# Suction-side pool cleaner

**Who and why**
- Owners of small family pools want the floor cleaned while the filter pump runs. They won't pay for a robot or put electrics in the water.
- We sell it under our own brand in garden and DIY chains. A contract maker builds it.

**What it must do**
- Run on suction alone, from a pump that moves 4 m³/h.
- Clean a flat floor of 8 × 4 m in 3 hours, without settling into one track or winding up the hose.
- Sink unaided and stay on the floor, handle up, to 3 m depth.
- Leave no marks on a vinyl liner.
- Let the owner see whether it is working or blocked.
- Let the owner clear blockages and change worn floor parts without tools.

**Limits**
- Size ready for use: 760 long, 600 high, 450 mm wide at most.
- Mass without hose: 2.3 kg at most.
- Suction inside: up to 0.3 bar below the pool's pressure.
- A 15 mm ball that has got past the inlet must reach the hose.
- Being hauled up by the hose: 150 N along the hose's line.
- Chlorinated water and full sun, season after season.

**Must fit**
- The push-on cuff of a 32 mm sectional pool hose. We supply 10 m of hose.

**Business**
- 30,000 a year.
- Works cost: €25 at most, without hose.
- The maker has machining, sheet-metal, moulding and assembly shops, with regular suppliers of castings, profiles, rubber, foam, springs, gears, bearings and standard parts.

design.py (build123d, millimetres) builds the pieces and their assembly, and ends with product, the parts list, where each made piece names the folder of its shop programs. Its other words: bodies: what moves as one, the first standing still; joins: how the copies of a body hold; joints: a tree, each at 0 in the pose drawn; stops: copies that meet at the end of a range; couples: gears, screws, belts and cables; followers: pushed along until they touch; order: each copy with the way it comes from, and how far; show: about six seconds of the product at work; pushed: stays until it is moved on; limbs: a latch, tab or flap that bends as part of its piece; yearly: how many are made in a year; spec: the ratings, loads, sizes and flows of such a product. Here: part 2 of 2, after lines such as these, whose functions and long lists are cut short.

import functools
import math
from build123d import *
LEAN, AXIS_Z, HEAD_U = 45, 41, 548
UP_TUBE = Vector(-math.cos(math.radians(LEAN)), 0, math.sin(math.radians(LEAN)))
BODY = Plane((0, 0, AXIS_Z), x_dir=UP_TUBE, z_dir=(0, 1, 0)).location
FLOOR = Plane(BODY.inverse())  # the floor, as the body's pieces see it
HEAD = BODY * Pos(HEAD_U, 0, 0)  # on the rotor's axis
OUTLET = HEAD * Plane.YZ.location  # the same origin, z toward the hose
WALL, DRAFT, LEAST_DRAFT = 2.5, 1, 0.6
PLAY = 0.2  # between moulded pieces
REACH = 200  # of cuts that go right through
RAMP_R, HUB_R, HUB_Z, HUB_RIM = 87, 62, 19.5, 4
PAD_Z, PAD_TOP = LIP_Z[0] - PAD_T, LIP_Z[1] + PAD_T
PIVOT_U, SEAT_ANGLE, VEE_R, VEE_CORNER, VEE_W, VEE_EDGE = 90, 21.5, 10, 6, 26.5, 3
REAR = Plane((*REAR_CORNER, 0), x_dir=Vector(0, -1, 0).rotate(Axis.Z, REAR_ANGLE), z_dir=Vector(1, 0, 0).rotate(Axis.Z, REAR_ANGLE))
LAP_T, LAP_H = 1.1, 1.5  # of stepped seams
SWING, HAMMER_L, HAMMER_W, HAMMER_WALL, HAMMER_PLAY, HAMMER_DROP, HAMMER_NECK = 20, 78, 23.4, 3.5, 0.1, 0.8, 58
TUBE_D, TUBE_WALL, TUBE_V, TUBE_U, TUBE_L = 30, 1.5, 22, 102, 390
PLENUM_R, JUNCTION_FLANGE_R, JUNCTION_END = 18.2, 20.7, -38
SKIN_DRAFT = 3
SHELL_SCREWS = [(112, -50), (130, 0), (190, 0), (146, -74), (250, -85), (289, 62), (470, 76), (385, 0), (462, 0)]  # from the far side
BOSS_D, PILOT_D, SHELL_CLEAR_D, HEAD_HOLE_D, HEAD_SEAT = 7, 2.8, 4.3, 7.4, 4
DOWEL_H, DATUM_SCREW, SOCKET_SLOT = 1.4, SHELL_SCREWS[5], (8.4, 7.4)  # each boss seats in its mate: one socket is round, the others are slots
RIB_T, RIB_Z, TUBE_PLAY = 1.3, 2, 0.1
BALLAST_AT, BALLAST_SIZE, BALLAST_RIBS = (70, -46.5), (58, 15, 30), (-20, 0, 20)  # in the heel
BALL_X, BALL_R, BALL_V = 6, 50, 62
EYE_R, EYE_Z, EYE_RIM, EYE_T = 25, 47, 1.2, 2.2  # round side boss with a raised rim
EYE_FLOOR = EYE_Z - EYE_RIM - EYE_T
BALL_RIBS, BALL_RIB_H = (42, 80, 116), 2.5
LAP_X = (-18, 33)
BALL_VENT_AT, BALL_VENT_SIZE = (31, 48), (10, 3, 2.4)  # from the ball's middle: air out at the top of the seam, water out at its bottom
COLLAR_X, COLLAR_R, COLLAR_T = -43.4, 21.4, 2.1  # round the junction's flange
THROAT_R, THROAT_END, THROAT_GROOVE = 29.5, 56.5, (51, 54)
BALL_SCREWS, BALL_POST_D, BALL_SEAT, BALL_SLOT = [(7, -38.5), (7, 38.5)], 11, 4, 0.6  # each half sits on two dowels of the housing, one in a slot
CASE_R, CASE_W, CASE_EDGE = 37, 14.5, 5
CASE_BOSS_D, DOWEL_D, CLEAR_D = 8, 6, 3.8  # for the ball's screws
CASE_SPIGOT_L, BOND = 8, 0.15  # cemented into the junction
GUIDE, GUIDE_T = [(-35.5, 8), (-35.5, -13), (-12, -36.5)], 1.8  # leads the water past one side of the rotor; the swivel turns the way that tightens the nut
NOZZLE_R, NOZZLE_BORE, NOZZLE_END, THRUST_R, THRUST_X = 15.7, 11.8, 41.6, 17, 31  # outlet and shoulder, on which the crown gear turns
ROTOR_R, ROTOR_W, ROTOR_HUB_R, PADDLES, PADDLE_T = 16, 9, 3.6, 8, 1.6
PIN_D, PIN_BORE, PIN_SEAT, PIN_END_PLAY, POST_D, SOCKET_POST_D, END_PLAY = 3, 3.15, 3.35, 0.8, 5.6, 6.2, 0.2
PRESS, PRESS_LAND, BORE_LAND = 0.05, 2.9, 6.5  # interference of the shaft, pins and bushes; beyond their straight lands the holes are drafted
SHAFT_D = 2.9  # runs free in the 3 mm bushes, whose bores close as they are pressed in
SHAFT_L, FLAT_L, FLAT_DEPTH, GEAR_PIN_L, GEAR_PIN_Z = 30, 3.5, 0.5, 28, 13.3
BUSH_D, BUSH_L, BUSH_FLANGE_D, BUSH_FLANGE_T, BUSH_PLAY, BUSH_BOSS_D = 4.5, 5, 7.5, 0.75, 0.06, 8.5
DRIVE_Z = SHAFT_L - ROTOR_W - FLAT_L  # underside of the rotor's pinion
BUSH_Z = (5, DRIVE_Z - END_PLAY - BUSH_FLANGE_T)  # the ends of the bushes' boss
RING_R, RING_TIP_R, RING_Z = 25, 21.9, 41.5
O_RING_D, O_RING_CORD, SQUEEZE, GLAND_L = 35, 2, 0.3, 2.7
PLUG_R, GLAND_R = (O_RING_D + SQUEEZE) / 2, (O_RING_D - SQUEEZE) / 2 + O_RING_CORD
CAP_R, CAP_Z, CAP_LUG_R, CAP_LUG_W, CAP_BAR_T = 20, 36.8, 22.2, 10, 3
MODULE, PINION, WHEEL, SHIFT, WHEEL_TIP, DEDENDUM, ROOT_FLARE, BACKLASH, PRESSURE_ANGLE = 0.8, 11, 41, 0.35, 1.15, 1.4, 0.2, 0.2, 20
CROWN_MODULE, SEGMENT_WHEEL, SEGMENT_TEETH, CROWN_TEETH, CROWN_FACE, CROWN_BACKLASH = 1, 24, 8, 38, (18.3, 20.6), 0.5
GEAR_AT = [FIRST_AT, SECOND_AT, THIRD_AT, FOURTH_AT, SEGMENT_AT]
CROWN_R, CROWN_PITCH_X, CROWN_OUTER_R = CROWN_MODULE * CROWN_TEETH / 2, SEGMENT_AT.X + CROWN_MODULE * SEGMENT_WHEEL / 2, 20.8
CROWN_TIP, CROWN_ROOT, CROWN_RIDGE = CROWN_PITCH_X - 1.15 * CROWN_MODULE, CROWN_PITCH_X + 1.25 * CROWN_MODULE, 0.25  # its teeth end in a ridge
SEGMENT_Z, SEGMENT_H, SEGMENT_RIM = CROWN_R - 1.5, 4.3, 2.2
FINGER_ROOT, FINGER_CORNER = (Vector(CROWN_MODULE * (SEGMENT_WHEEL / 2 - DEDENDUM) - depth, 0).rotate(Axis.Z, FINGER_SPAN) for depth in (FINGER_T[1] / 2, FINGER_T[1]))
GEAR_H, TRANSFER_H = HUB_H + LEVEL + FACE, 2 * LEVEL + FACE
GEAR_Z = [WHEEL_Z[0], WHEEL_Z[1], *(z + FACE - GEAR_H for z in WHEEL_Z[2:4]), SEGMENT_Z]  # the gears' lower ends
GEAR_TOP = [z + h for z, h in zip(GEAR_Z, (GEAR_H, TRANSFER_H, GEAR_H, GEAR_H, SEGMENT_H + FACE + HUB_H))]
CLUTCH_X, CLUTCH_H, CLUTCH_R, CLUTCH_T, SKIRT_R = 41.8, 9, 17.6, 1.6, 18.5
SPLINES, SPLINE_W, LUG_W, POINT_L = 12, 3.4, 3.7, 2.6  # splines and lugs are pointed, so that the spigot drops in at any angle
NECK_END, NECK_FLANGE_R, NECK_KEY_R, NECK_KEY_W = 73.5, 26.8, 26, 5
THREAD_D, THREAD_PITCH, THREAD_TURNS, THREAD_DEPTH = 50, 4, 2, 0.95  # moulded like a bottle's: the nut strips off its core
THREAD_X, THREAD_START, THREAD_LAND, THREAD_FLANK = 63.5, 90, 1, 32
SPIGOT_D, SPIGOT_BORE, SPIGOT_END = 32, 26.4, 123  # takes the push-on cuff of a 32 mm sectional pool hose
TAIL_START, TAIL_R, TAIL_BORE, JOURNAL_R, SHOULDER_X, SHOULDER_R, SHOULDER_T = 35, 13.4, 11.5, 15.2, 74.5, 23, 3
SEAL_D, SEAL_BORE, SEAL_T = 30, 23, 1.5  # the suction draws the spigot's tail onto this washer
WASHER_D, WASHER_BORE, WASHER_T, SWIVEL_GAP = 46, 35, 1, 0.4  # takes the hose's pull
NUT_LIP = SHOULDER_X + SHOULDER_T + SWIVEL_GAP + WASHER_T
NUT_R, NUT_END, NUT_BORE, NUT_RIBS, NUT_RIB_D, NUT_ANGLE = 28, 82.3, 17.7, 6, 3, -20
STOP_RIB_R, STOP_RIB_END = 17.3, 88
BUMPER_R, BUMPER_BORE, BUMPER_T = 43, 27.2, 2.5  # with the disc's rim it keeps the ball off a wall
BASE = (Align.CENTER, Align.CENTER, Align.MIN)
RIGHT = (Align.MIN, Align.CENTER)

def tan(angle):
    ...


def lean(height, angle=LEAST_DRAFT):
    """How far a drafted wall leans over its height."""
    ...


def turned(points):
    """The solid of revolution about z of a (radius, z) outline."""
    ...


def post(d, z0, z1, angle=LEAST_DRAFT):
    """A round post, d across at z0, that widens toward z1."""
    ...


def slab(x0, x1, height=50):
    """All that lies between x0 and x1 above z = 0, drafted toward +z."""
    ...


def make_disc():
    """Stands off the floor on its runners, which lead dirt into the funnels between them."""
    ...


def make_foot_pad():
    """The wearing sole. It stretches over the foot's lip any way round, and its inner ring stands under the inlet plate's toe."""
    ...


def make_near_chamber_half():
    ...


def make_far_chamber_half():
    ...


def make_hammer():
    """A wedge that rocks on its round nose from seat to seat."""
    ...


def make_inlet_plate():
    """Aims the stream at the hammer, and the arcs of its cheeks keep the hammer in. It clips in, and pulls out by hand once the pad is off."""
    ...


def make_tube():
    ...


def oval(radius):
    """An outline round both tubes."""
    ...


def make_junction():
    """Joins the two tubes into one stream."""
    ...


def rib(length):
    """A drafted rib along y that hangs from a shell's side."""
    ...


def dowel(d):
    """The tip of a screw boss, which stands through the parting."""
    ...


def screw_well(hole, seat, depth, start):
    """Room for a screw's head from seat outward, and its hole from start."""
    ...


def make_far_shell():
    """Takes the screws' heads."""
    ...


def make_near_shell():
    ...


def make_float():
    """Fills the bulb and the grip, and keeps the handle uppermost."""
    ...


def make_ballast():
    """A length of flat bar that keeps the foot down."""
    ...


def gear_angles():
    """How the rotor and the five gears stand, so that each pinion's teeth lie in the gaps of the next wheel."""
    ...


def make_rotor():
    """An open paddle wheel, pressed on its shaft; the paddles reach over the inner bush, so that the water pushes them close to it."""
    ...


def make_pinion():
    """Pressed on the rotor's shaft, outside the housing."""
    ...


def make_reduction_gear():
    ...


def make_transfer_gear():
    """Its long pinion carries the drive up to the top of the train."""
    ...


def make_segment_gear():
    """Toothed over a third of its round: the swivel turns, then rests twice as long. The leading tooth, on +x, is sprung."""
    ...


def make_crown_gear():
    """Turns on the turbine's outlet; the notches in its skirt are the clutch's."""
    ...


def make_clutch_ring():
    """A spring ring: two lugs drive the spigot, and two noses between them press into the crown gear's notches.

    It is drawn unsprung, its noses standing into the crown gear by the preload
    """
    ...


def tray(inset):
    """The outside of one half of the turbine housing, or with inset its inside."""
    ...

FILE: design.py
@functools.cache
def case_half():
    """What both halves of the turbine housing share, above z = 0: the stream passes the rotor on the side of +y."""
    start, seat, socket, groove = JUNCTION_END - CASE_SPIGOT_L, TAIL_START - SEAL_T, TAIL_R + 2 * PLAY, SEAL_D / 2 + PLAY
    with BuildPart() as room:
        add(tray(WALL))
        add(slab(JUNCTION_END + WALL, seat - 2), mode=Mode.INTERSECT)
        add(along_tubes(oval(NOZZLE_BORE), start - 1, JUNCTION_END + 3 * WALL))
        for a, b in zip(GUIDE, GUIDE[1:]):
            with BuildSketch(Plane.XY.offset(-1)):
                SlotCenterPoint((Vector(a) + Vector(b)) / 2 + Vector(GUIDE_T / 2, 0), Vector(b) + Vector(GUIDE_T / 2, 0), GUIDE_T)
            extrude(amount=CASE_W, taper=-LEAST_DRAFT, mode=Mode.SUBTRACT)
        with BuildSketch(Plane.XY.offset(-1)):
            with Locations(GUIDE[1]):
                Rectangle(GUIDE_T - 0.2, CASE_R, align=(Align.MIN, Align.MAX))
        extrude(amount=CASE_W, taper=-LEAST_DRAFT, mode=Mode.SUBTRACT)
    with BuildPart() as case:
        add(tray(0))
        add(along_tubes(oval(JUNCTION_FLANGE_R), JUNCTION_END - 1, JUNCTION_END + WALL))
        add(along_tubes(round_outline(NOZZLE_R), THRUST_X + 1, NOZZLE_END + 1))
        add(slab(JUNCTION_END, NOZZLE_END), mode=Mode.INTERSECT)
        add(along_tubes(oval(PLENUM_R - WALL - BOND), start, JUNCTION_END + 1))
        add(along_tubes(round_outline(THRUST_R), THRUST_X, CROWN_ROOT - PLAY))
        with Locations(*BALL_SCREWS):
            add(post(CASE_BOSS_D, CASE_W, 0))
            add(dowel(DOWEL_D).mirror(Plane.XY.offset(CASE_W / 2)))
            add(post(PILOT_D - 2 * lean(CASE_W / 2), 0, CASE_W + DOWEL_H), mode=Mode.SUBTRACT)
        add(room.part, mode=Mode.SUBTRACT)
        with Locations(Plane.YZ):  # the outlet, with the socket for the spigot's tail
            add(turned([(0, ROTOR_R), (NOZZLE_BORE, ROTOR_R), (NOZZLE_BORE, TAIL_START), (socket, TAIL_START), (socket, NOZZLE_END - 0.8), (socket + 0.8, NOZZLE_END), (0, NOZZLE_END)]), mode=Mode.SUBTRACT)
        add(along_tubes(round_outline(groove), seat - lean(groove), TAIL_START + 2 * PLAY), mode=Mode.SUBTRACT)  # keeps the seal washer
    return case.part


def make_near_housing():
    """Carries the clean-out's tube, through which a finger reaches the rotor."""
    gland, bore = RING_Z - GLAND_L, PLUG_R + PLAY
    with BuildPart() as case:
        add(case_half())
        add(turned([(0, CASE_W), (RING_R, CASE_W), (RING_TIP_R, RING_Z), (0, RING_Z)]))
        add(turned([(0, CASE_W - WALL), (RING_R - WALL + 0.3, CASE_W - WALL), (GLAND_R + 0.5, CAP_Z), (bore, CAP_Z), (bore + 0.1, gland), (GLAND_R - lean(1), gland), (GLAND_R + lean(1), RING_Z - 0.7),
                    (GLAND_R + 0.4, RING_Z), (0, RING_Z)]), mode=Mode.SUBTRACT)
        with Locations(*BALL_SCREWS):
            add(dowel(DOWEL_D))
        mirror(about=Plane.XY, mode=Mode.REPLACE)
    return case.part


def make_far_housing():
    """Carries the rotor's two bushes in one boss, and on its outside the gears' pins."""
    land = GEAR_PIN_Z + PRESS_LAND
    (low, high), seat, bore, depth = BUSH_Z, (PIN_D - PRESS) / 2, (BUSH_D - PRESS) / 2, BUSH_L - BUSH_FLANGE_T + PLAY
    with BuildPart() as case:
        add(case_half())
        for at, z in zip(GEAR_AT, GEAR_Z):
            with Locations(at):
                end = z - END_PLAY
                add(post(POST_D, end, CASE_W - 1))
                add(turned([(0, GEAR_PIN_Z), (seat, GEAR_PIN_Z), (seat, land), (seat + lean(end - land), end - 0.3), (seat + 0.3, end), (0, end)]), mode=Mode.SUBTRACT)
        add([post(BUSH_BOSS_D, z, CASE_W - 1) for z in BUSH_Z])
        add(turned([(0, low), (bore + 0.3, low), (bore, low + 0.3), (bore, low + depth), (bore - 0.4, low + depth), (bore - 0.5, (low + high) / 2), (bore - 0.4, high - depth), (bore, high - depth),
                    (bore, high - 0.3), (bore + 0.3, high), (0, high)]), mode=Mode.SUBTRACT)
        with Locations(*BALL_SCREWS):
            Cylinder(DOWEL_D / 2 + PLAY / 2, 2 * (DOWEL_H + PLAY), mode=Mode.SUBTRACT)
    return case.part


def make_cap():
    """The clean-out's window, with a bar to turn it by. Its lugs lie behind the ball's eye, and the suction draws it onto its seat."""
    top, floor, cup = EYE_Z - EYE_RIM, CAP_Z + EYE_T, PLUG_R - EYE_T
    with BuildPart() as cap:
        add(turned([(0, CAP_Z), (PLUG_R - 0.6, CAP_Z), (PLUG_R - lean(RING_Z - CAP_Z), CAP_Z + 1), (PLUG_R, RING_Z), (CAP_R, RING_Z), (CAP_R - 0.1, top),
                    (CAP_R - WALL, top), (cup, floor + 1), (cup - 1, floor), (0, floor)]))
        with BuildSketch(Plane.XY.offset(RING_Z)):
            Circle(CAP_LUG_R)
            Rectangle(REACH, CAP_LUG_W, mode=Mode.INTERSECT)
            Circle(CAP_R - 1, mode=Mode.SUBTRACT)
        extrude(amount=EYE_FLOOR - PLAY - RING_Z)
        with BuildSketch(Plane.XY.offset(floor)):
            SlotOverall(2 * PLUG_R - 0.4, CAP_BAR_T)
        extrude(amount=EYE_Z - floor, taper=DRAFT)
    return cap.part


# ---------------------------------------------------------------- Ball and swivel


@functools.cache
def dome(inset):
    """Half the ball above z = 0, smaller all round by inset."""
    with BuildPart() as part:
        Sphere(BALL_R - inset, arc_size1=0, align=None)
        scale(by=(1, (BALL_V - inset) / (BALL_R - inset), 1))
    return Pos(BALL_X, 0, 0) * part.part


def along_tubes(sketch, x0, x1):
    """A sketch across the tubes, made solid above z = 0 between two drafted ends."""
    with BuildPart() as part:
        extrude(Plane.YZ * sketch, amount=REACH, both=True)
        add(slab(x0, x1), mode=Mode.INTERSECT)
    return part.part


def round_outline(radius):
    with BuildSketch() as sketch:
        Circle(radius)
    return sketch.sketch


@functools.cache
def ball_skin():
    with BuildPart() as ball:
        add(dome(0))
        add(post(2 * EYE_R, EYE_Z, EYE_R, 2 * DRAFT))
        split(bisect_by=Plane.XY.offset(EYE_Z), keep=Keep.BOTTOM)
        add(post(2 * (EYE_R - WALL), EYE_Z - EYE_RIM, BALL_R, 30), mode=Mode.SUBTRACT)
        add(along_tubes(oval(COLLAR_R + COLLAR_T), COLLAR_X, -BALL_R / 3))
        add(along_tubes(round_outline(THROAT_R), BALL_R / 2, THROAT_END))
        with Locations(*[(x, y, CASE_W + DOWEL_H + PLAY) for x, y in BALL_SCREWS]):
            add(screw_well(CLEAR_D, BALL_SEAT - DOWEL_H - PLAY, BALL_R, 0), mode=Mode.SUBTRACT)
    return ball.part


@functools.cache
def ball_room():
    """The inside of one half: its ribs and screw posts, the collar round the junction and the groove for the neck's flange."""
    with BuildPart() as ribs:
        for angle in BALL_RIBS:
            with Locations(*[Rot(0, 0, side * angle) * Pos(EYE_R + 2 + BALL_R / 2, 0) * Rot(0, 0, 90) for side in (1, -1)]):
                add(rib(BALL_R))
        add(dome(WALL + BALL_RIB_H), mode=Mode.SUBTRACT)
    with BuildPart() as room:
        add(dome(WALL))
        add(post(2 * (EYE_R - WALL), EYE_Z - WALL, EYE_R, 2 * DRAFT))
        split(bisect_by=Plane.XY.offset(EYE_FLOOR), keep=Keep.BOTTOM)
        add(ribs.part, mode=Mode.SUBTRACT)
        add(slab(JUNCTION_END, THROAT_GROOVE[0] - WALL), mode=Mode.INTERSECT)
        add(along_tubes(oval(COLLAR_R), JUNCTION_END - WALL - 2 * PLAY, -BALL_R / 3))
        add(along_tubes(oval(PLENUM_R + PLAY), COLLAR_X - 5, JUNCTION_END))
        add(along_tubes(round_outline(THROAT_R - WALL), BALL_R / 2, THROAT_GROOVE[0] - WALL))
        add(along_tubes(round_outline(CROWN_OUTER_R + 0.5), CLUTCH_X, THROAT_END))
        add(along_tubes(round_outline(THROAT_R - WALL), THROAT_GROOVE[0] - 3 * PLAY, THROAT_GROOVE[1] + lean(NECK_FLANGE_R)))
        add(along_tubes(round_outline(thread_radius(THROAT_GROOVE[1]) - THREAD_DEPTH + PLAY), THROAT_GROOVE[0] + 1, THROAT_END + 5))
        with BuildSketch():  # takes the neck's keys
            with Locations((THROAT_GROOVE[0] - 1, 0)):
                Rectangle(2 * WALL, 2 * (NECK_KEY_R + PLAY))
        extrude(amount=NECK_KEY_W / 2 + PLAY / 2)
        with BuildSketch():
            with Locations(*[(BALL_X + side * BALL_VENT_AT[0], side * BALL_VENT_AT[1]) for side in (1, -1)]):
                Rectangle(*BALL_VENT_SIZE[:2], rotation=LEAN)
        extrude(amount=BALL_VENT_SIZE[2] / 2, taper=SKIN_DRAFT)
        with Locations(*BALL_SCREWS):
            add(post(BALL_POST_D, CASE_W, BALL_R), mode=Mode.SUBTRACT)
        with BuildSketch(Plane.XY.offset(CASE_W)):
            with Locations(BALL_SCREWS[0]):
                Circle((DOWEL_D + PLAY) / 2)
            with Locations(BALL_SCREWS[1]):
                SlotCenterToCenter(BALL_SLOT, DOWEL_D + PLAY, rotation=90)
        extrude(amount=DOWEL_H + PLAY)
    return room.part


def lap(play):
    """The inner half of the ball's rim, which stands through the parting."""
    with BuildPart() as part:
        with BuildSketch():
            with Locations((BALL_X, 0)):
                Ellipse(BALL_R - WALL + LAP_T + play, BALL_V - WALL + LAP_T + play)
                Ellipse(BALL_R - WALL - 5 * play + 0.1, BALL_V - WALL - 5 * play + 0.1, mode=Mode.SUBTRACT)
            with Locations((LAP_X[0] - play, 0)):
                Rectangle(LAP_X[1] - LAP_X[0] + 2 * play, REACH, align=RIGHT, mode=Mode.INTERSECT)
        extrude(amount=-LAP_H - play)
    return part.part


def eye_hole():
    """The opening for the cap, with the notches that let its lugs through."""
    with BuildPart() as hole:
        with BuildSketch(Plane.XY.offset(EYE_FLOOR)):
            Circle(CAP_LUG_R + PLAY)
            Rectangle(CAP_LUG_W + 3 * PLAY, REACH, mode=Mode.INTERSECT)
            Circle(CAP_R + PLAY)
        extrude(amount=EYE_T)
    return hole.part


@functools.cache
def near_ball_room():
    """The inside of the near half, round the two stops of the cap's lugs."""
    with BuildPart() as room:
        add(ball_room())
        with BuildSketch(Plane.XY.offset(RING_Z + 2 * PLAY)):
            with PolarLocations(0, 2), Locations((CAP_R + PLAY, CAP_LUG_W / 2 + 0.05)):
                Rectangle(WALL, 2, align=Align.MIN)
        extrude(amount=EYE_T, mode=Mode.SUBTRACT)
    return room.part


def make_near_ball_half():
    with BuildPart() as half:
        add(ball_skin())
        add([near_ball_room(), eye_hole()], mode=Mode.SUBTRACT)
        mirror(about=Plane.XY, mode=Mode.REPLACE)
        add(lap(PLAY / 2), mode=Mode.SUBTRACT)
    return half.part


def socket_post(d, z, hole, floor):
    """A post that hangs from the dome down to z, with a blind hole that narrows to its floor."""
    return turned([(hole / 2, z + 0.4), (hole / 2 + 0.4, z), (d / 2, z), (d / 2 + lean(BALL_R - z), BALL_R), (0, BALL_R), (0, floor), (hole / 2 - lean(floor - z), floor)])


@functools.cache
def far_ball_room():
    """The inside of the far half, round the posts that steady the outer ends of the pins."""
    end = GEAR_PIN_Z + GEAR_PIN_L
    with BuildPart() as room:
        add(ball_room())
        for at, z in zip(GEAR_AT, GEAR_TOP):
            with Locations(at):
                add(socket_post(SOCKET_POST_D, z + END_PLAY, PIN_SEAT + 2 * lean(end - z), end + PIN_END_PLAY), mode=Mode.SUBTRACT)
    return room.part


def make_far_ball_half():
    with BuildPart() as half:
        add(ball_skin())
        add(far_ball_room(), mode=Mode.SUBTRACT)
        add(lap(0))
    return half.part


def journal_radius(x):
    return JOURNAL_R + lean(x - THROAT_GROOVE[0])


def thread_radius(x):
    """Of the crest of the neck's thread, which tapers with the nut's draft."""
    return THREAD_D / 2 - (x - THREAD_X) * tan(DRAFT)


def thread_ridge(outline, start, angle):
    """A right-hand ridge that starts at the height start, at an angle. outline: (distance out from the neck's crest, height)."""
    with BuildPart() as ridge:
        with BuildLine():
            path = Helix(THREAD_PITCH, THREAD_TURNS * THREAD_PITCH, thread_radius(start), center=(0, 0, start), cone_angle=-DRAFT)
        with BuildSketch(Plane.XZ):
            Polygon(*[(thread_radius(start) + r, start + z) for r, z in outline], align=None)
        sweep(path=path, is_frenet=True)
    return ridge.part.rotate(Axis.Z, angle)


def make_neck():
    """The spigot's bearing and the nut's thread."""
    (back, front), land, sleeve = THROAT_GROOVE, THREAD_LAND / 2, JOURNAL_R + PLAY + WALL
    core, foot = lambda x: thread_radius(x) - THREAD_DEPTH, land + lean(THREAD_DEPTH + 0.3, THREAD_FLANK)
    with BuildPart() as neck:
        add(turned([(journal_radius(back) + PLAY, back), (sleeve, back), (sleeve + 0.3, NECK_END - WALL), (core(NECK_END) - WALL, NECK_END - WALL), (core(back) - WALL, back),
                    (NECK_FLANGE_R, back), (NECK_FLANGE_R, front), (core(front), front), (core(NECK_END - 0.6), NECK_END - 0.6), (core(NECK_END) - 0.6, NECK_END),
                    (journal_radius(NECK_END) + PLAY + 0.8, NECK_END), (journal_radius(NECK_END - 0.8) + PLAY, NECK_END - 0.8)]))
        with BuildSketch(Plane.XY.offset(back)):  # keys against the nut's torque
            Rectangle(2 * NECK_KEY_R, NECK_KEY_W)
            Circle(core(back) - WALL + PLAY, mode=Mode.SUBTRACT)
        extrude(amount=-WALL)
        add(thread_ridge([(-THREAD_DEPTH - 0.3, -foot), (0, -land), (0, land), (-THREAD_DEPTH - 0.3, foot)], THREAD_X, THREAD_START))
    return neck.part


def make_spigot():
    top, tip, step, point = SHOULDER_X + SHOULDER_T, SPIGOT_D / 2, THROAT_GROOVE[0] + PLAY, NOZZLE_END + 3 * PLAY
    root, tail, bore = tip + lean(SPIGOT_END - top), TAIL_R + lean(step - TAIL_START), lambda x: SPIGOT_BORE / 2 + (x - top) * tan(LEAST_DRAFT)
    with BuildPart() as stop:
        with BuildSketch(Plane.XZ):
            Polygon((tip - 1, top), (STOP_RIB_R, top), (STOP_RIB_R - 0.1, STOP_RIB_END - 2), (tip, STOP_RIB_END), (tip - 1, STOP_RIB_END), align=None)
        extrude(amount=RIB_T / 2, both=True)
    with BuildPart() as spline:
        with BuildSketch(Plane.YZ.offset(TAIL_R - 1)):
            flank = [(SPLINE_W / 2 - lean(step - point), point + POINT_L), (SPLINE_W / 2, step)]
            Polygon((0, point), *flank, *[(-y, z) for y, z in reversed(flank)], align=None)
        extrude(amount=2 * WALL, dir=(1, 0, 0))
        add(post(2 * (JOURNAL_R - lean(step - point) - 0.05), point, step), mode=Mode.INTERSECT)
    with BuildPart() as spigot:
        add(turned([(TAIL_BORE, TAIL_START), (TAIL_R - 0.3, TAIL_START), (TAIL_R, TAIL_START + 0.5), (tail, step), (journal_radius(step), step), (journal_radius(SHOULDER_X), SHOULDER_X),
                    (SHOULDER_R, SHOULDER_X), (SHOULDER_R, top), (root, top), (tip, SPIGOT_END - 1), (tip - 1, SPIGOT_END), (bore(SPIGOT_END), SPIGOT_END),
                    (bore(step + 3), step + 3), (TAIL_BORE + lean(step - TAIL_START), step)]))
        with PolarLocations(0, NUT_RIBS):
            add(stop.part)
        with PolarLocations(0, SPLINES, 180 / SPLINES):
            add(spline.part)
    return spigot.part


def make_nut():
    """Screws down on the ball's throat, and shuts the spigot's shoulder in behind its washer."""
    bore, land, top = lambda x: thread_radius(x) + PLAY, THREAD_LAND / 2, NUT_R - lean(NUT_END - THROAT_END, DRAFT)
    rim, step = BUMPER_BORE - PLAY, THROAT_END + BUMPER_T + PLAY  # room for the bumper ring
    crest, foot = PLAY - THREAD_DEPTH, land + lean(THREAD_DEPTH + 0.3, THREAD_FLANK)
    with BuildPart() as nut:
        add(turned([(bore(THROAT_END) + 0.4, THROAT_END), (rim - lean(step - THROAT_END), THROAT_END), (rim, step), (NUT_R, step), (top, NUT_END - 1), (top - 1, NUT_END), (NUT_BORE + 0.1, NUT_END), (NUT_BORE, NUT_LIP),
                    (bore(NUT_LIP), NUT_LIP), (bore(THROAT_END + 0.5), THROAT_END + 0.5)]))
        with PolarLocations(NUT_R - 0.3, NUT_RIBS, 90 / NUT_RIBS):
            add(turned([(0, step), (NUT_RIB_D / 2 + 0.2, step), (NUT_RIB_D / 2 - 0.1, NUT_END + 0.5), (NUT_RIB_D / 2 - 0.7, NUT_END + 1.2), (0, NUT_END + 1.2)]))
        start = THREAD_X - THREAD_LAND - lean(crest, THREAD_FLANK)  # its flank bears on the neck's
        add(thread_ridge([(PLAY + 0.3, foot), (crest, land), (crest + PLAY, -land), (PLAY + 0.3, -foot)], start, THREAD_START - NUT_ANGLE))
    return nut.part


def make_bumper_ring():
    """Soft, and loose between the ball's throat and the nut: it meets a wall before the ball does."""
    return turned([(BUMPER_BORE, 0), (BUMPER_R - 0.8, 0), (BUMPER_R, BUMPER_T / 2), (BUMPER_R - 0.8, BUMPER_T), (BUMPER_BORE + lean(BUMPER_T), BUMPER_T)])


# ---------------------------------------------------------------- Bought


def make_washer(d, bore, thickness):
    with BuildPart() as washer:
        Cylinder(d / 2, thickness, align=BASE)
        Cylinder(bore / 2, thickness, align=BASE, mode=Mode.SUBTRACT)
    return washer.part


def make_o_ring():
    with BuildPart() as ring:
        Torus((O_RING_D + O_RING_CORD) / 2, O_RING_CORD / 2)
    return ring.part


def make_pin(length, d=PIN_D):
    with BuildPart() as pin:
        Cylinder(d / 2, length, align=BASE)
        chamfer(pin.edges().filter_by(GeomType.CIRCLE), 0.3)
    return pin.part


def make_shaft():
    with BuildPart() as shaft:
        add(make_pin(SHAFT_L, SHAFT_D))
        with Locations(*[(SHAFT_D - FLAT_DEPTH, 0, z) for z in (0, SHAFT_L)]):
            Box(SHAFT_D, SHAFT_D, 2 * FLAT_L, mode=Mode.SUBTRACT)
    return shaft.part


def make_bush():
    """A flanged plain bush; the flange stands on z = 0."""
    bore, end = (PIN_D + BUSH_PLAY) / 2, BUSH_FLANGE_T - BUSH_L
    with BuildPart() as bush:
        add(turned([(bore, end), (BUSH_D / 2 - 0.3, end), (BUSH_D / 2, end + 0.5), (BUSH_D / 2, 0), (BUSH_FLANGE_D / 2, 0), (BUSH_FLANGE_D / 2, BUSH_FLANGE_T), (bore, BUSH_FLANGE_T)]))
    return bush.part


def make_screw(d, length):
    """A pan-head thread-forming screw with a cross recess."""
    head, high = 0.945 * d, 0.83 * d
    with BuildPart() as screw:
        add(turned([(0, -length), (0.1 * d, -length), (d / 2, 0.8 * d - length), (d / 2, 0), (head, 0), (head, 0.58 * high), (0.65 * d, high), (0, high)]))
        with Locations((0, 0, high)), PolarLocations(0, 2, 0, 180):
            Box(d, 0.2 * d, high, mode=Mode.SUBTRACT)
    return screw.part


PIVOT = BODY * Pos(PIVOT_U, 0)
ROTOR, *GEARS = [HEAD * Pos(at.X, at.Y, z) * Rot(0, 0, angle) for at, z, angle in zip([Vector(), *GEAR_AT], [0, *GEAR_Z], gear_angles())]
FLIP = Rot(180, 0, 0)

if __name__ == "__main__":
    tube, gear, gear_pin, bush, screw = make_tube(), make_reduction_gear(), make_pin(GEAR_PIN_L), make_bush(), make_screw(3.5, 13)
    assembly = Compound(children=[
        BODY * make_near_chamber_half(),  # Near valve chamber half-1
        BODY * make_far_chamber_half(),  # Far valve chamber half-1
        Location() * make_disc(),  # Disc-1
        Location() * make_foot_pad(),  # Foot pad-1
        PIVOT * Rot(0, 0, SWING / 2) * make_hammer(),  # Hammer-1
        BODY * make_inlet_plate(),  # Inlet plate-1
        *[OUTLET * Pos(v, 0, TUBE_U - HEAD_U) * tube for v in (-TUBE_V, TUBE_V)],  # Tube
        OUTLET * make_junction(),  # Junction-1
        BODY * make_near_shell(),  # Near shell-1
        BODY * make_far_shell(),  # Far shell-1
        *[BODY * Pos(u, v, HEAD_SEAT) * screw for u, v in SHELL_SCREWS],  # Shell screw
        BODY * make_float(),  # Float-1
        BODY * Pos(*BALLAST_AT) * make_ballast(),  # Ballast-1
        HEAD * make_near_housing(),  # Near turbine housing-1
        HEAD * make_far_housing(),  # Far turbine housing-1
        HEAD * FLIP * make_cap(),  # Turbine window-1
        HEAD * Pos(0, 0, GLAND_L / 2 - RING_Z) * make_o_ring(),  # Window O-ring-1
        *[HEAD * Pos(0, 0, z) * side * bush for z, side in zip(BUSH_Z, (FLIP, Location()))],  # Rotor bush
        ROTOR * Pos(0, 0, -ROTOR_W) * make_shaft(),  # Rotor shaft-1
        ROTOR * make_rotor(),  # Turbine rotor-1
        ROTOR * Pos(0, 0, DRIVE_Z) * make_pinion(),  # Rotor pinion-1
        *[HEAD * Pos(at.X, at.Y, GEAR_PIN_Z) * gear_pin for at in GEAR_AT],  # Gear pin
        *[place * gear for place in (GEARS[0] * Pos(0, 0, GEAR_H) * FLIP, *GEARS[2:4])],  # Reduction gear
        GEARS[1] * make_transfer_gear(),  # Transfer gear-1
        GEARS[4] * make_segment_gear(),  # Segment gear-1
        OUTLET * make_crown_gear(),  # Crown gear-1
        OUTLET * Pos(0, 0, CLUTCH_X) * make_clutch_ring(),  # Clutch ring-1
        HEAD * make_near_ball_half(),  # Near ball half-1
        HEAD * make_far_ball_half(),  # Far ball half-1
        *[HEAD * Pos(x, y) * side * Pos(0, 0, CASE_W + BALL_SEAT) * screw for side in (FLIP, Location()) for x, y in BALL_SCREWS],  # Ball half screw
        OUTLET * make_neck(),  # Neck-1
        OUTLET * Pos(0, 0, TAIL_START - SEAL_T) * make_washer(SEAL_D, SEAL_BORE, SEAL_T),  # Seal washer-1
        OUTLET * Pos(0, 0, NUT_LIP - WASHER_T) * make_washer(WASHER_D, WASHER_BORE, WASHER_T),  # Thrust washer-1
        OUTLET * make_spigot(),  # Hose spigot-1
        OUTLET * Rot(0, 0, NUT_ANGLE) * make_nut(),  # Union nut-1
        OUTLET * Pos(0, 0, THROAT_END) * make_bumper_ring(),  # Bumper ring-1
    ])


def made(folder, material, finish, **more):
    return {"folder": folder, "material": material, "finish": finish, **more}


def joint(name, place, axis, kind="hinge", **more):
    return {"name": name, "type": kind, "on": "frame", "moves": name, "at": list(place.position), "axis": axis, **more}


def copies(name, count):
    return [f"{name}-{k + 1}" for k in range(count)]


def put(names, way=None, travel=None, **more):
    return {"put": names if isinstance(names, list) else [names], **({"from": way, "travel": travel} if way else {}), **more}


def path(*moves):
    """Straight moves, each a way and a length."""
    return [[length * v for v in way] for way, length in moves]


BLUE, DARK_BLUE, BRIGHT_BLUE = "#0563b4 plastic", "#0a4a8e plastic", "#0a84d6 plastic"
WHITE, GREY = "white plastic", "#8a8c90 plastic"
FAR, NEAR, BELOW, HOSE, FOOT = [0, 1, 0], [0, -1, 0], [0, 0, -1], list(UP_TUBE), list(-UP_TUBE)
MOUTH = list(FLOOR.to_local_coords(-REAR.z_dir) - FLOOR.to_local_coords(Vector()))  # out along the valve chamber's rear wall
CHAMBER, HOUSING = ["Near valve chamber half-1", "Far valve chamber half-1"], ["Near turbine housing-1", "Far turbine housing-1"]
TRAIN = [("rotor", "Rotor pinion-1"), ("first gear", "Reduction gear-1"), ("second gear", "Transfer gear-1"), ("third gear", "Reduction gear-2"),
         ("fourth gear", "Reduction gear-3"), ("segment", "Segment gear-1")]

product = {
    "name": "Suction-side pool cleaner",
    "yearly": 30000,
    "pieces": {
        "Near valve chamber half": made("near_chamber_half", "ASA", DARK_BLUE),
        "Far valve chamber half": made("far_chamber_half", "ASA", DARK_BLUE),
        "Disc": made("disc", "TPU", "#0c70c6 plastic"),
        "Foot pad": made("foot_pad", "TPU", DARK_BLUE),
        "Hammer": made("hammer", "TPU", GREY),
        "Inlet plate": made("inlet_plate", "PP", WHITE),
        "Tube": made("tube", "PVC", WHITE),
        "Junction": made("junction", "ASA", GREY),
        "Near shell": made("near_shell", "ASA", BLUE),
        "Far shell": made("far_shell", "ASA", BLUE),
        "Float": made("float", "foam", WHITE),
        "Ballast": made("ballast", "stainless steel 316", "stainless steel"),
        "Near turbine housing": made("near_housing", "ASA", GREY),
        "Far turbine housing": made("far_housing", "ASA", GREY),
        "Turbine window": made("turbine_window", "PC", "clear"),
        "Turbine rotor": made("rotor", "acetal (POM)", WHITE),
        "Rotor pinion": made("pinion", "acetal (POM)", WHITE),
        "Reduction gear": made("reduction_gear", "acetal (POM)", WHITE),
        "Transfer gear": made("transfer_gear", "acetal (POM)", WHITE),
        "Segment gear": made("segment_gear", "acetal (POM)", WHITE),
        "Crown gear": made("crown_gear", "acetal (POM)", GREY),
        "Clutch ring": made("clutch_ring", "acetal (POM)", GREY, flexible=True),
        "Near ball half": made("near_ball_half", "PC", "clear"),
        "Far ball half": made("far_ball_half", "PC", "clear"),
        "Neck": made("neck", "PC", "clear"),
        "Hose spigot": made("spigot", "PP", WHITE),
        "Union nut": made("nut", "PP", BRIGHT_BLUE),
        "Bumper ring": made("bumper_ring", "TPU", DARK_BLUE),
        "Thrust washer": {"bought": f"PTFE thrust washer {WASHER_BORE} x {WASHER_D} x {WASHER_T}", "material": "PTFE", "finish": WHITE, "grams": 1.5},
        "Seal washer": {"bought": f"PTFE sealing washer {SEAL_BORE} x {SEAL_D} x {SEAL_T}", "material": "PTFE", "finish": WHITE, "grams": 1},
        "Window O-ring": {"bought": f"ORING {O_RING_D}x{O_RING_CORD}", "material": "rubber EPDM"},
        "Rotor bush": {"bought": f"flanged plain bush {PIN_D} x {BUSH_D} x {BUSH_L}, filled PTFE", "material": "PTFE", "finish": GREY, "grams": 0.15},
        "Rotor shaft": {"bought": f"ground shaft {SHAFT_D} h8 x {SHAFT_L} with a flat at each end", "material": "stainless steel 316", "grams": 1.6},
        "Gear pin": {"bought": f"ISO2338 {PIN_D}x{GEAR_PIN_L}", "material": "stainless steel 316"},
        "Shell screw": {"bought": "TAPPING 3.5x13", "material": "stainless steel 316"},
        "Ball half screw": {"bought": "TAPPING 3.5x13", "material": "stainless steel 316"},
    },
    "bodies": {
        "frame": CHAMBER,
        "disc": ["Disc-1"],
        "hammer": ["Hammer-1"],
        "rotor": ["Turbine rotor-1", "Rotor shaft-1", "Rotor pinion-1"],
        **{name: [gear] for name, gear in TRAIN[1:]},
        "swivel": ["Hose spigot-1", "Clutch ring-1", "Crown gear-1"],  # the crown gear slips on the ring if the hose is caught
        "nut": ["Union nut-1"],
    },
    "joins": [
        *([tube, end, "glue"] for tube in copies("Tube", 2) for end in (*CHAMBER, "Junction-1")),
        [*CHAMBER, "glue"],
        [*HOUSING, "glue"],
        *([half, "Junction-1", "glue"] for half in HOUSING),
        *([piece, half, "snap"] for piece in ("Inlet plate-1", "Foot pad-1") for half in CHAMBER),
        *([piece, HOUSING[1], "press"] for piece in (*copies("Rotor bush", 2), *copies("Gear pin", len(GEARS)))),
        *([piece, "Rotor shaft-1", "press"] for piece in ("Turbine rotor-1", "Rotor pinion-1")),
    ],
    "joints": [
        joint("disc", Pos(0, 0, HUB_Z), [0, 0, 1]),  # the disc is soft: the cleaner stands in water, and in air sinks onto its loop
        joint("hammer", PIVOT, NEAR, range=[0, SWING], holds_by="load"),  # it has no pin: its nose rocks in the socket at the tip of the V
        *(joint(name, place, FAR) for (name, _), place in zip(TRAIN, [ROTOR * Pos(0, 0, CASE_W), *GEARS])),
        joint("swivel", OUTLET * Pos(0, 0, THROAT_END), HOSE),
        joint("nut", OUTLET * Pos(0, 0, THREAD_X), HOSE, "screw", pitch=THREAD_PITCH, range=[0, 360 * THREAD_TURNS], comes_out=True),
    ],
    "stops": [{"joint": "hammer", "at": at, "between": ["Hammer-1", CHAMBER[0]]} for at in (0, SWING)],  # each seat runs across both halves
    "couples": [{"follows": follower, "drive": driver, "ratio": -PINION / WHEEL, "between": [wheel, pinion]} for (driver, pinion), (follower, wheel) in zip(TRAIN, TRAIN[1:])],
    "limbs": [{"name": "lead tooth", "of": "Segment gear-1", "box": [[POST_D / 2 + PLAY, -1, 0], [SEGMENT_WHEEL, FINGER_CORNER.Y, SEGMENT_H - PLAY / 2]],
               "at": list((GEARS[4] * Pos(FINGER_ROOT.X, FINGER_ROOT.Y, SEGMENT_H / 2)).position), "axis": NEAR, "range": [0, 2.5]}],
    "followers": [{"joint": "swivel", "between": ["Crown gear-1", "Segment gear-1"], "pushed": True}],
    "order": [
        put(CHAMBER[0]),
        put(CHAMBER[1], FAR, 10),
        put(copies("Tube", 2), HOSE, 20),
        {"group": "head", "steps": [  # each piece is fast or captive before the next; the head is run on its own before it goes on the tubes
            put(HOUSING[1]),
            put("Rotor bush-1", NEAR, 15),
            put("Rotor bush-2", FAR, 10),
            {"group": "rotor", "steps": [put("Turbine rotor-1"), put("Rotor shaft-1", FAR, 20)]},
            put("@rotor", NEAR, 25),
            put("Rotor pinion-1", FAR, 8),
            put(copies("Gear pin", len(GEARS)), FAR, 12),
            put("Seal washer-1", NEAR, 18),
            put(HOUSING[0], NEAR, 20),
            put("Junction-1", FOOT, 12),
            put("Crown gear-1", HOSE, 8),
            put("Clutch ring-1", HOSE, 10),
            put("Near ball half-1", NEAR, 45),
            put(["Ball half screw-1", "Ball half screw-2"], NEAR, 40),
            put("Neck-1", FAR, 30),
            *(put(TRAIN[k][1], FAR, 25) for k in (1, 5, 2, 4, 3)),
            put("Far ball half-1", FAR, 45),
            put(["Ball half screw-3", "Ball half screw-4"], FAR, 40),
            {"group": "window", "steps": [put("Turbine window-1"), put("Window O-ring-1", FAR, 6)]},
            put("@window", NEAR, 15, turn={"at": list(HEAD.position), "axis": NEAR, "angle": 90}),
            put("Hose spigot-1", HOSE, 45),
            put("Thrust washer-1", HOSE, 50),
            put("Bumper ring-1", HOSE, 70),
            put("Union nut-1", HOSE, 70, lead=THREAD_PITCH, at=list(HEAD.position)),
        ]},
        put("@head", HOSE, 20),
        put("Near shell-1", NEAR, 60),
        put(["Float-1", "Ballast-1"], FAR, 40),
        put("Far shell-1", FAR, 60),
        put(copies("Shell screw", len(SHELL_SCREWS)), FAR, 45),
        put("Hammer-1", path=path((FOOT, 4), (MOUTH, 120))),
        put("Inlet plate-1", path=path((MOUTH, 42), (BELOW, 30))),
        put("Disc-1", BELOW, 35),
        put("Foot pad-1", BELOW, 15),
    ],
    "show": [{"move": {"hammer": SWING * ((k + 1) % 2), "rotor": -2700 * (k + 1), "disc": 3 * (k + 1)}, "seconds": 0.25, "steady": True} for k in range(24)],
    "spec": {
        "grams": 2000,
        "depth_m": 3,
        "use": "outdoor, wet",
        "loads": [{"on": "Hose spigot-1", "newtons": 150, "way": HOSE}],  # hauled off the floor by its hose
        # The pump sucks: the passages are up to 0.3 bar under the pool's pressure
        "flows": [{"of": "water", "bar": 0.3, "in": [0, 0, PAD_TOP], "out": list((OUTLET * Pos(0, 0, SPIGOT_END - 3)).position), "open": {"hammer": at}, "bore": 15} for at in (0, SWING)],
    },
}
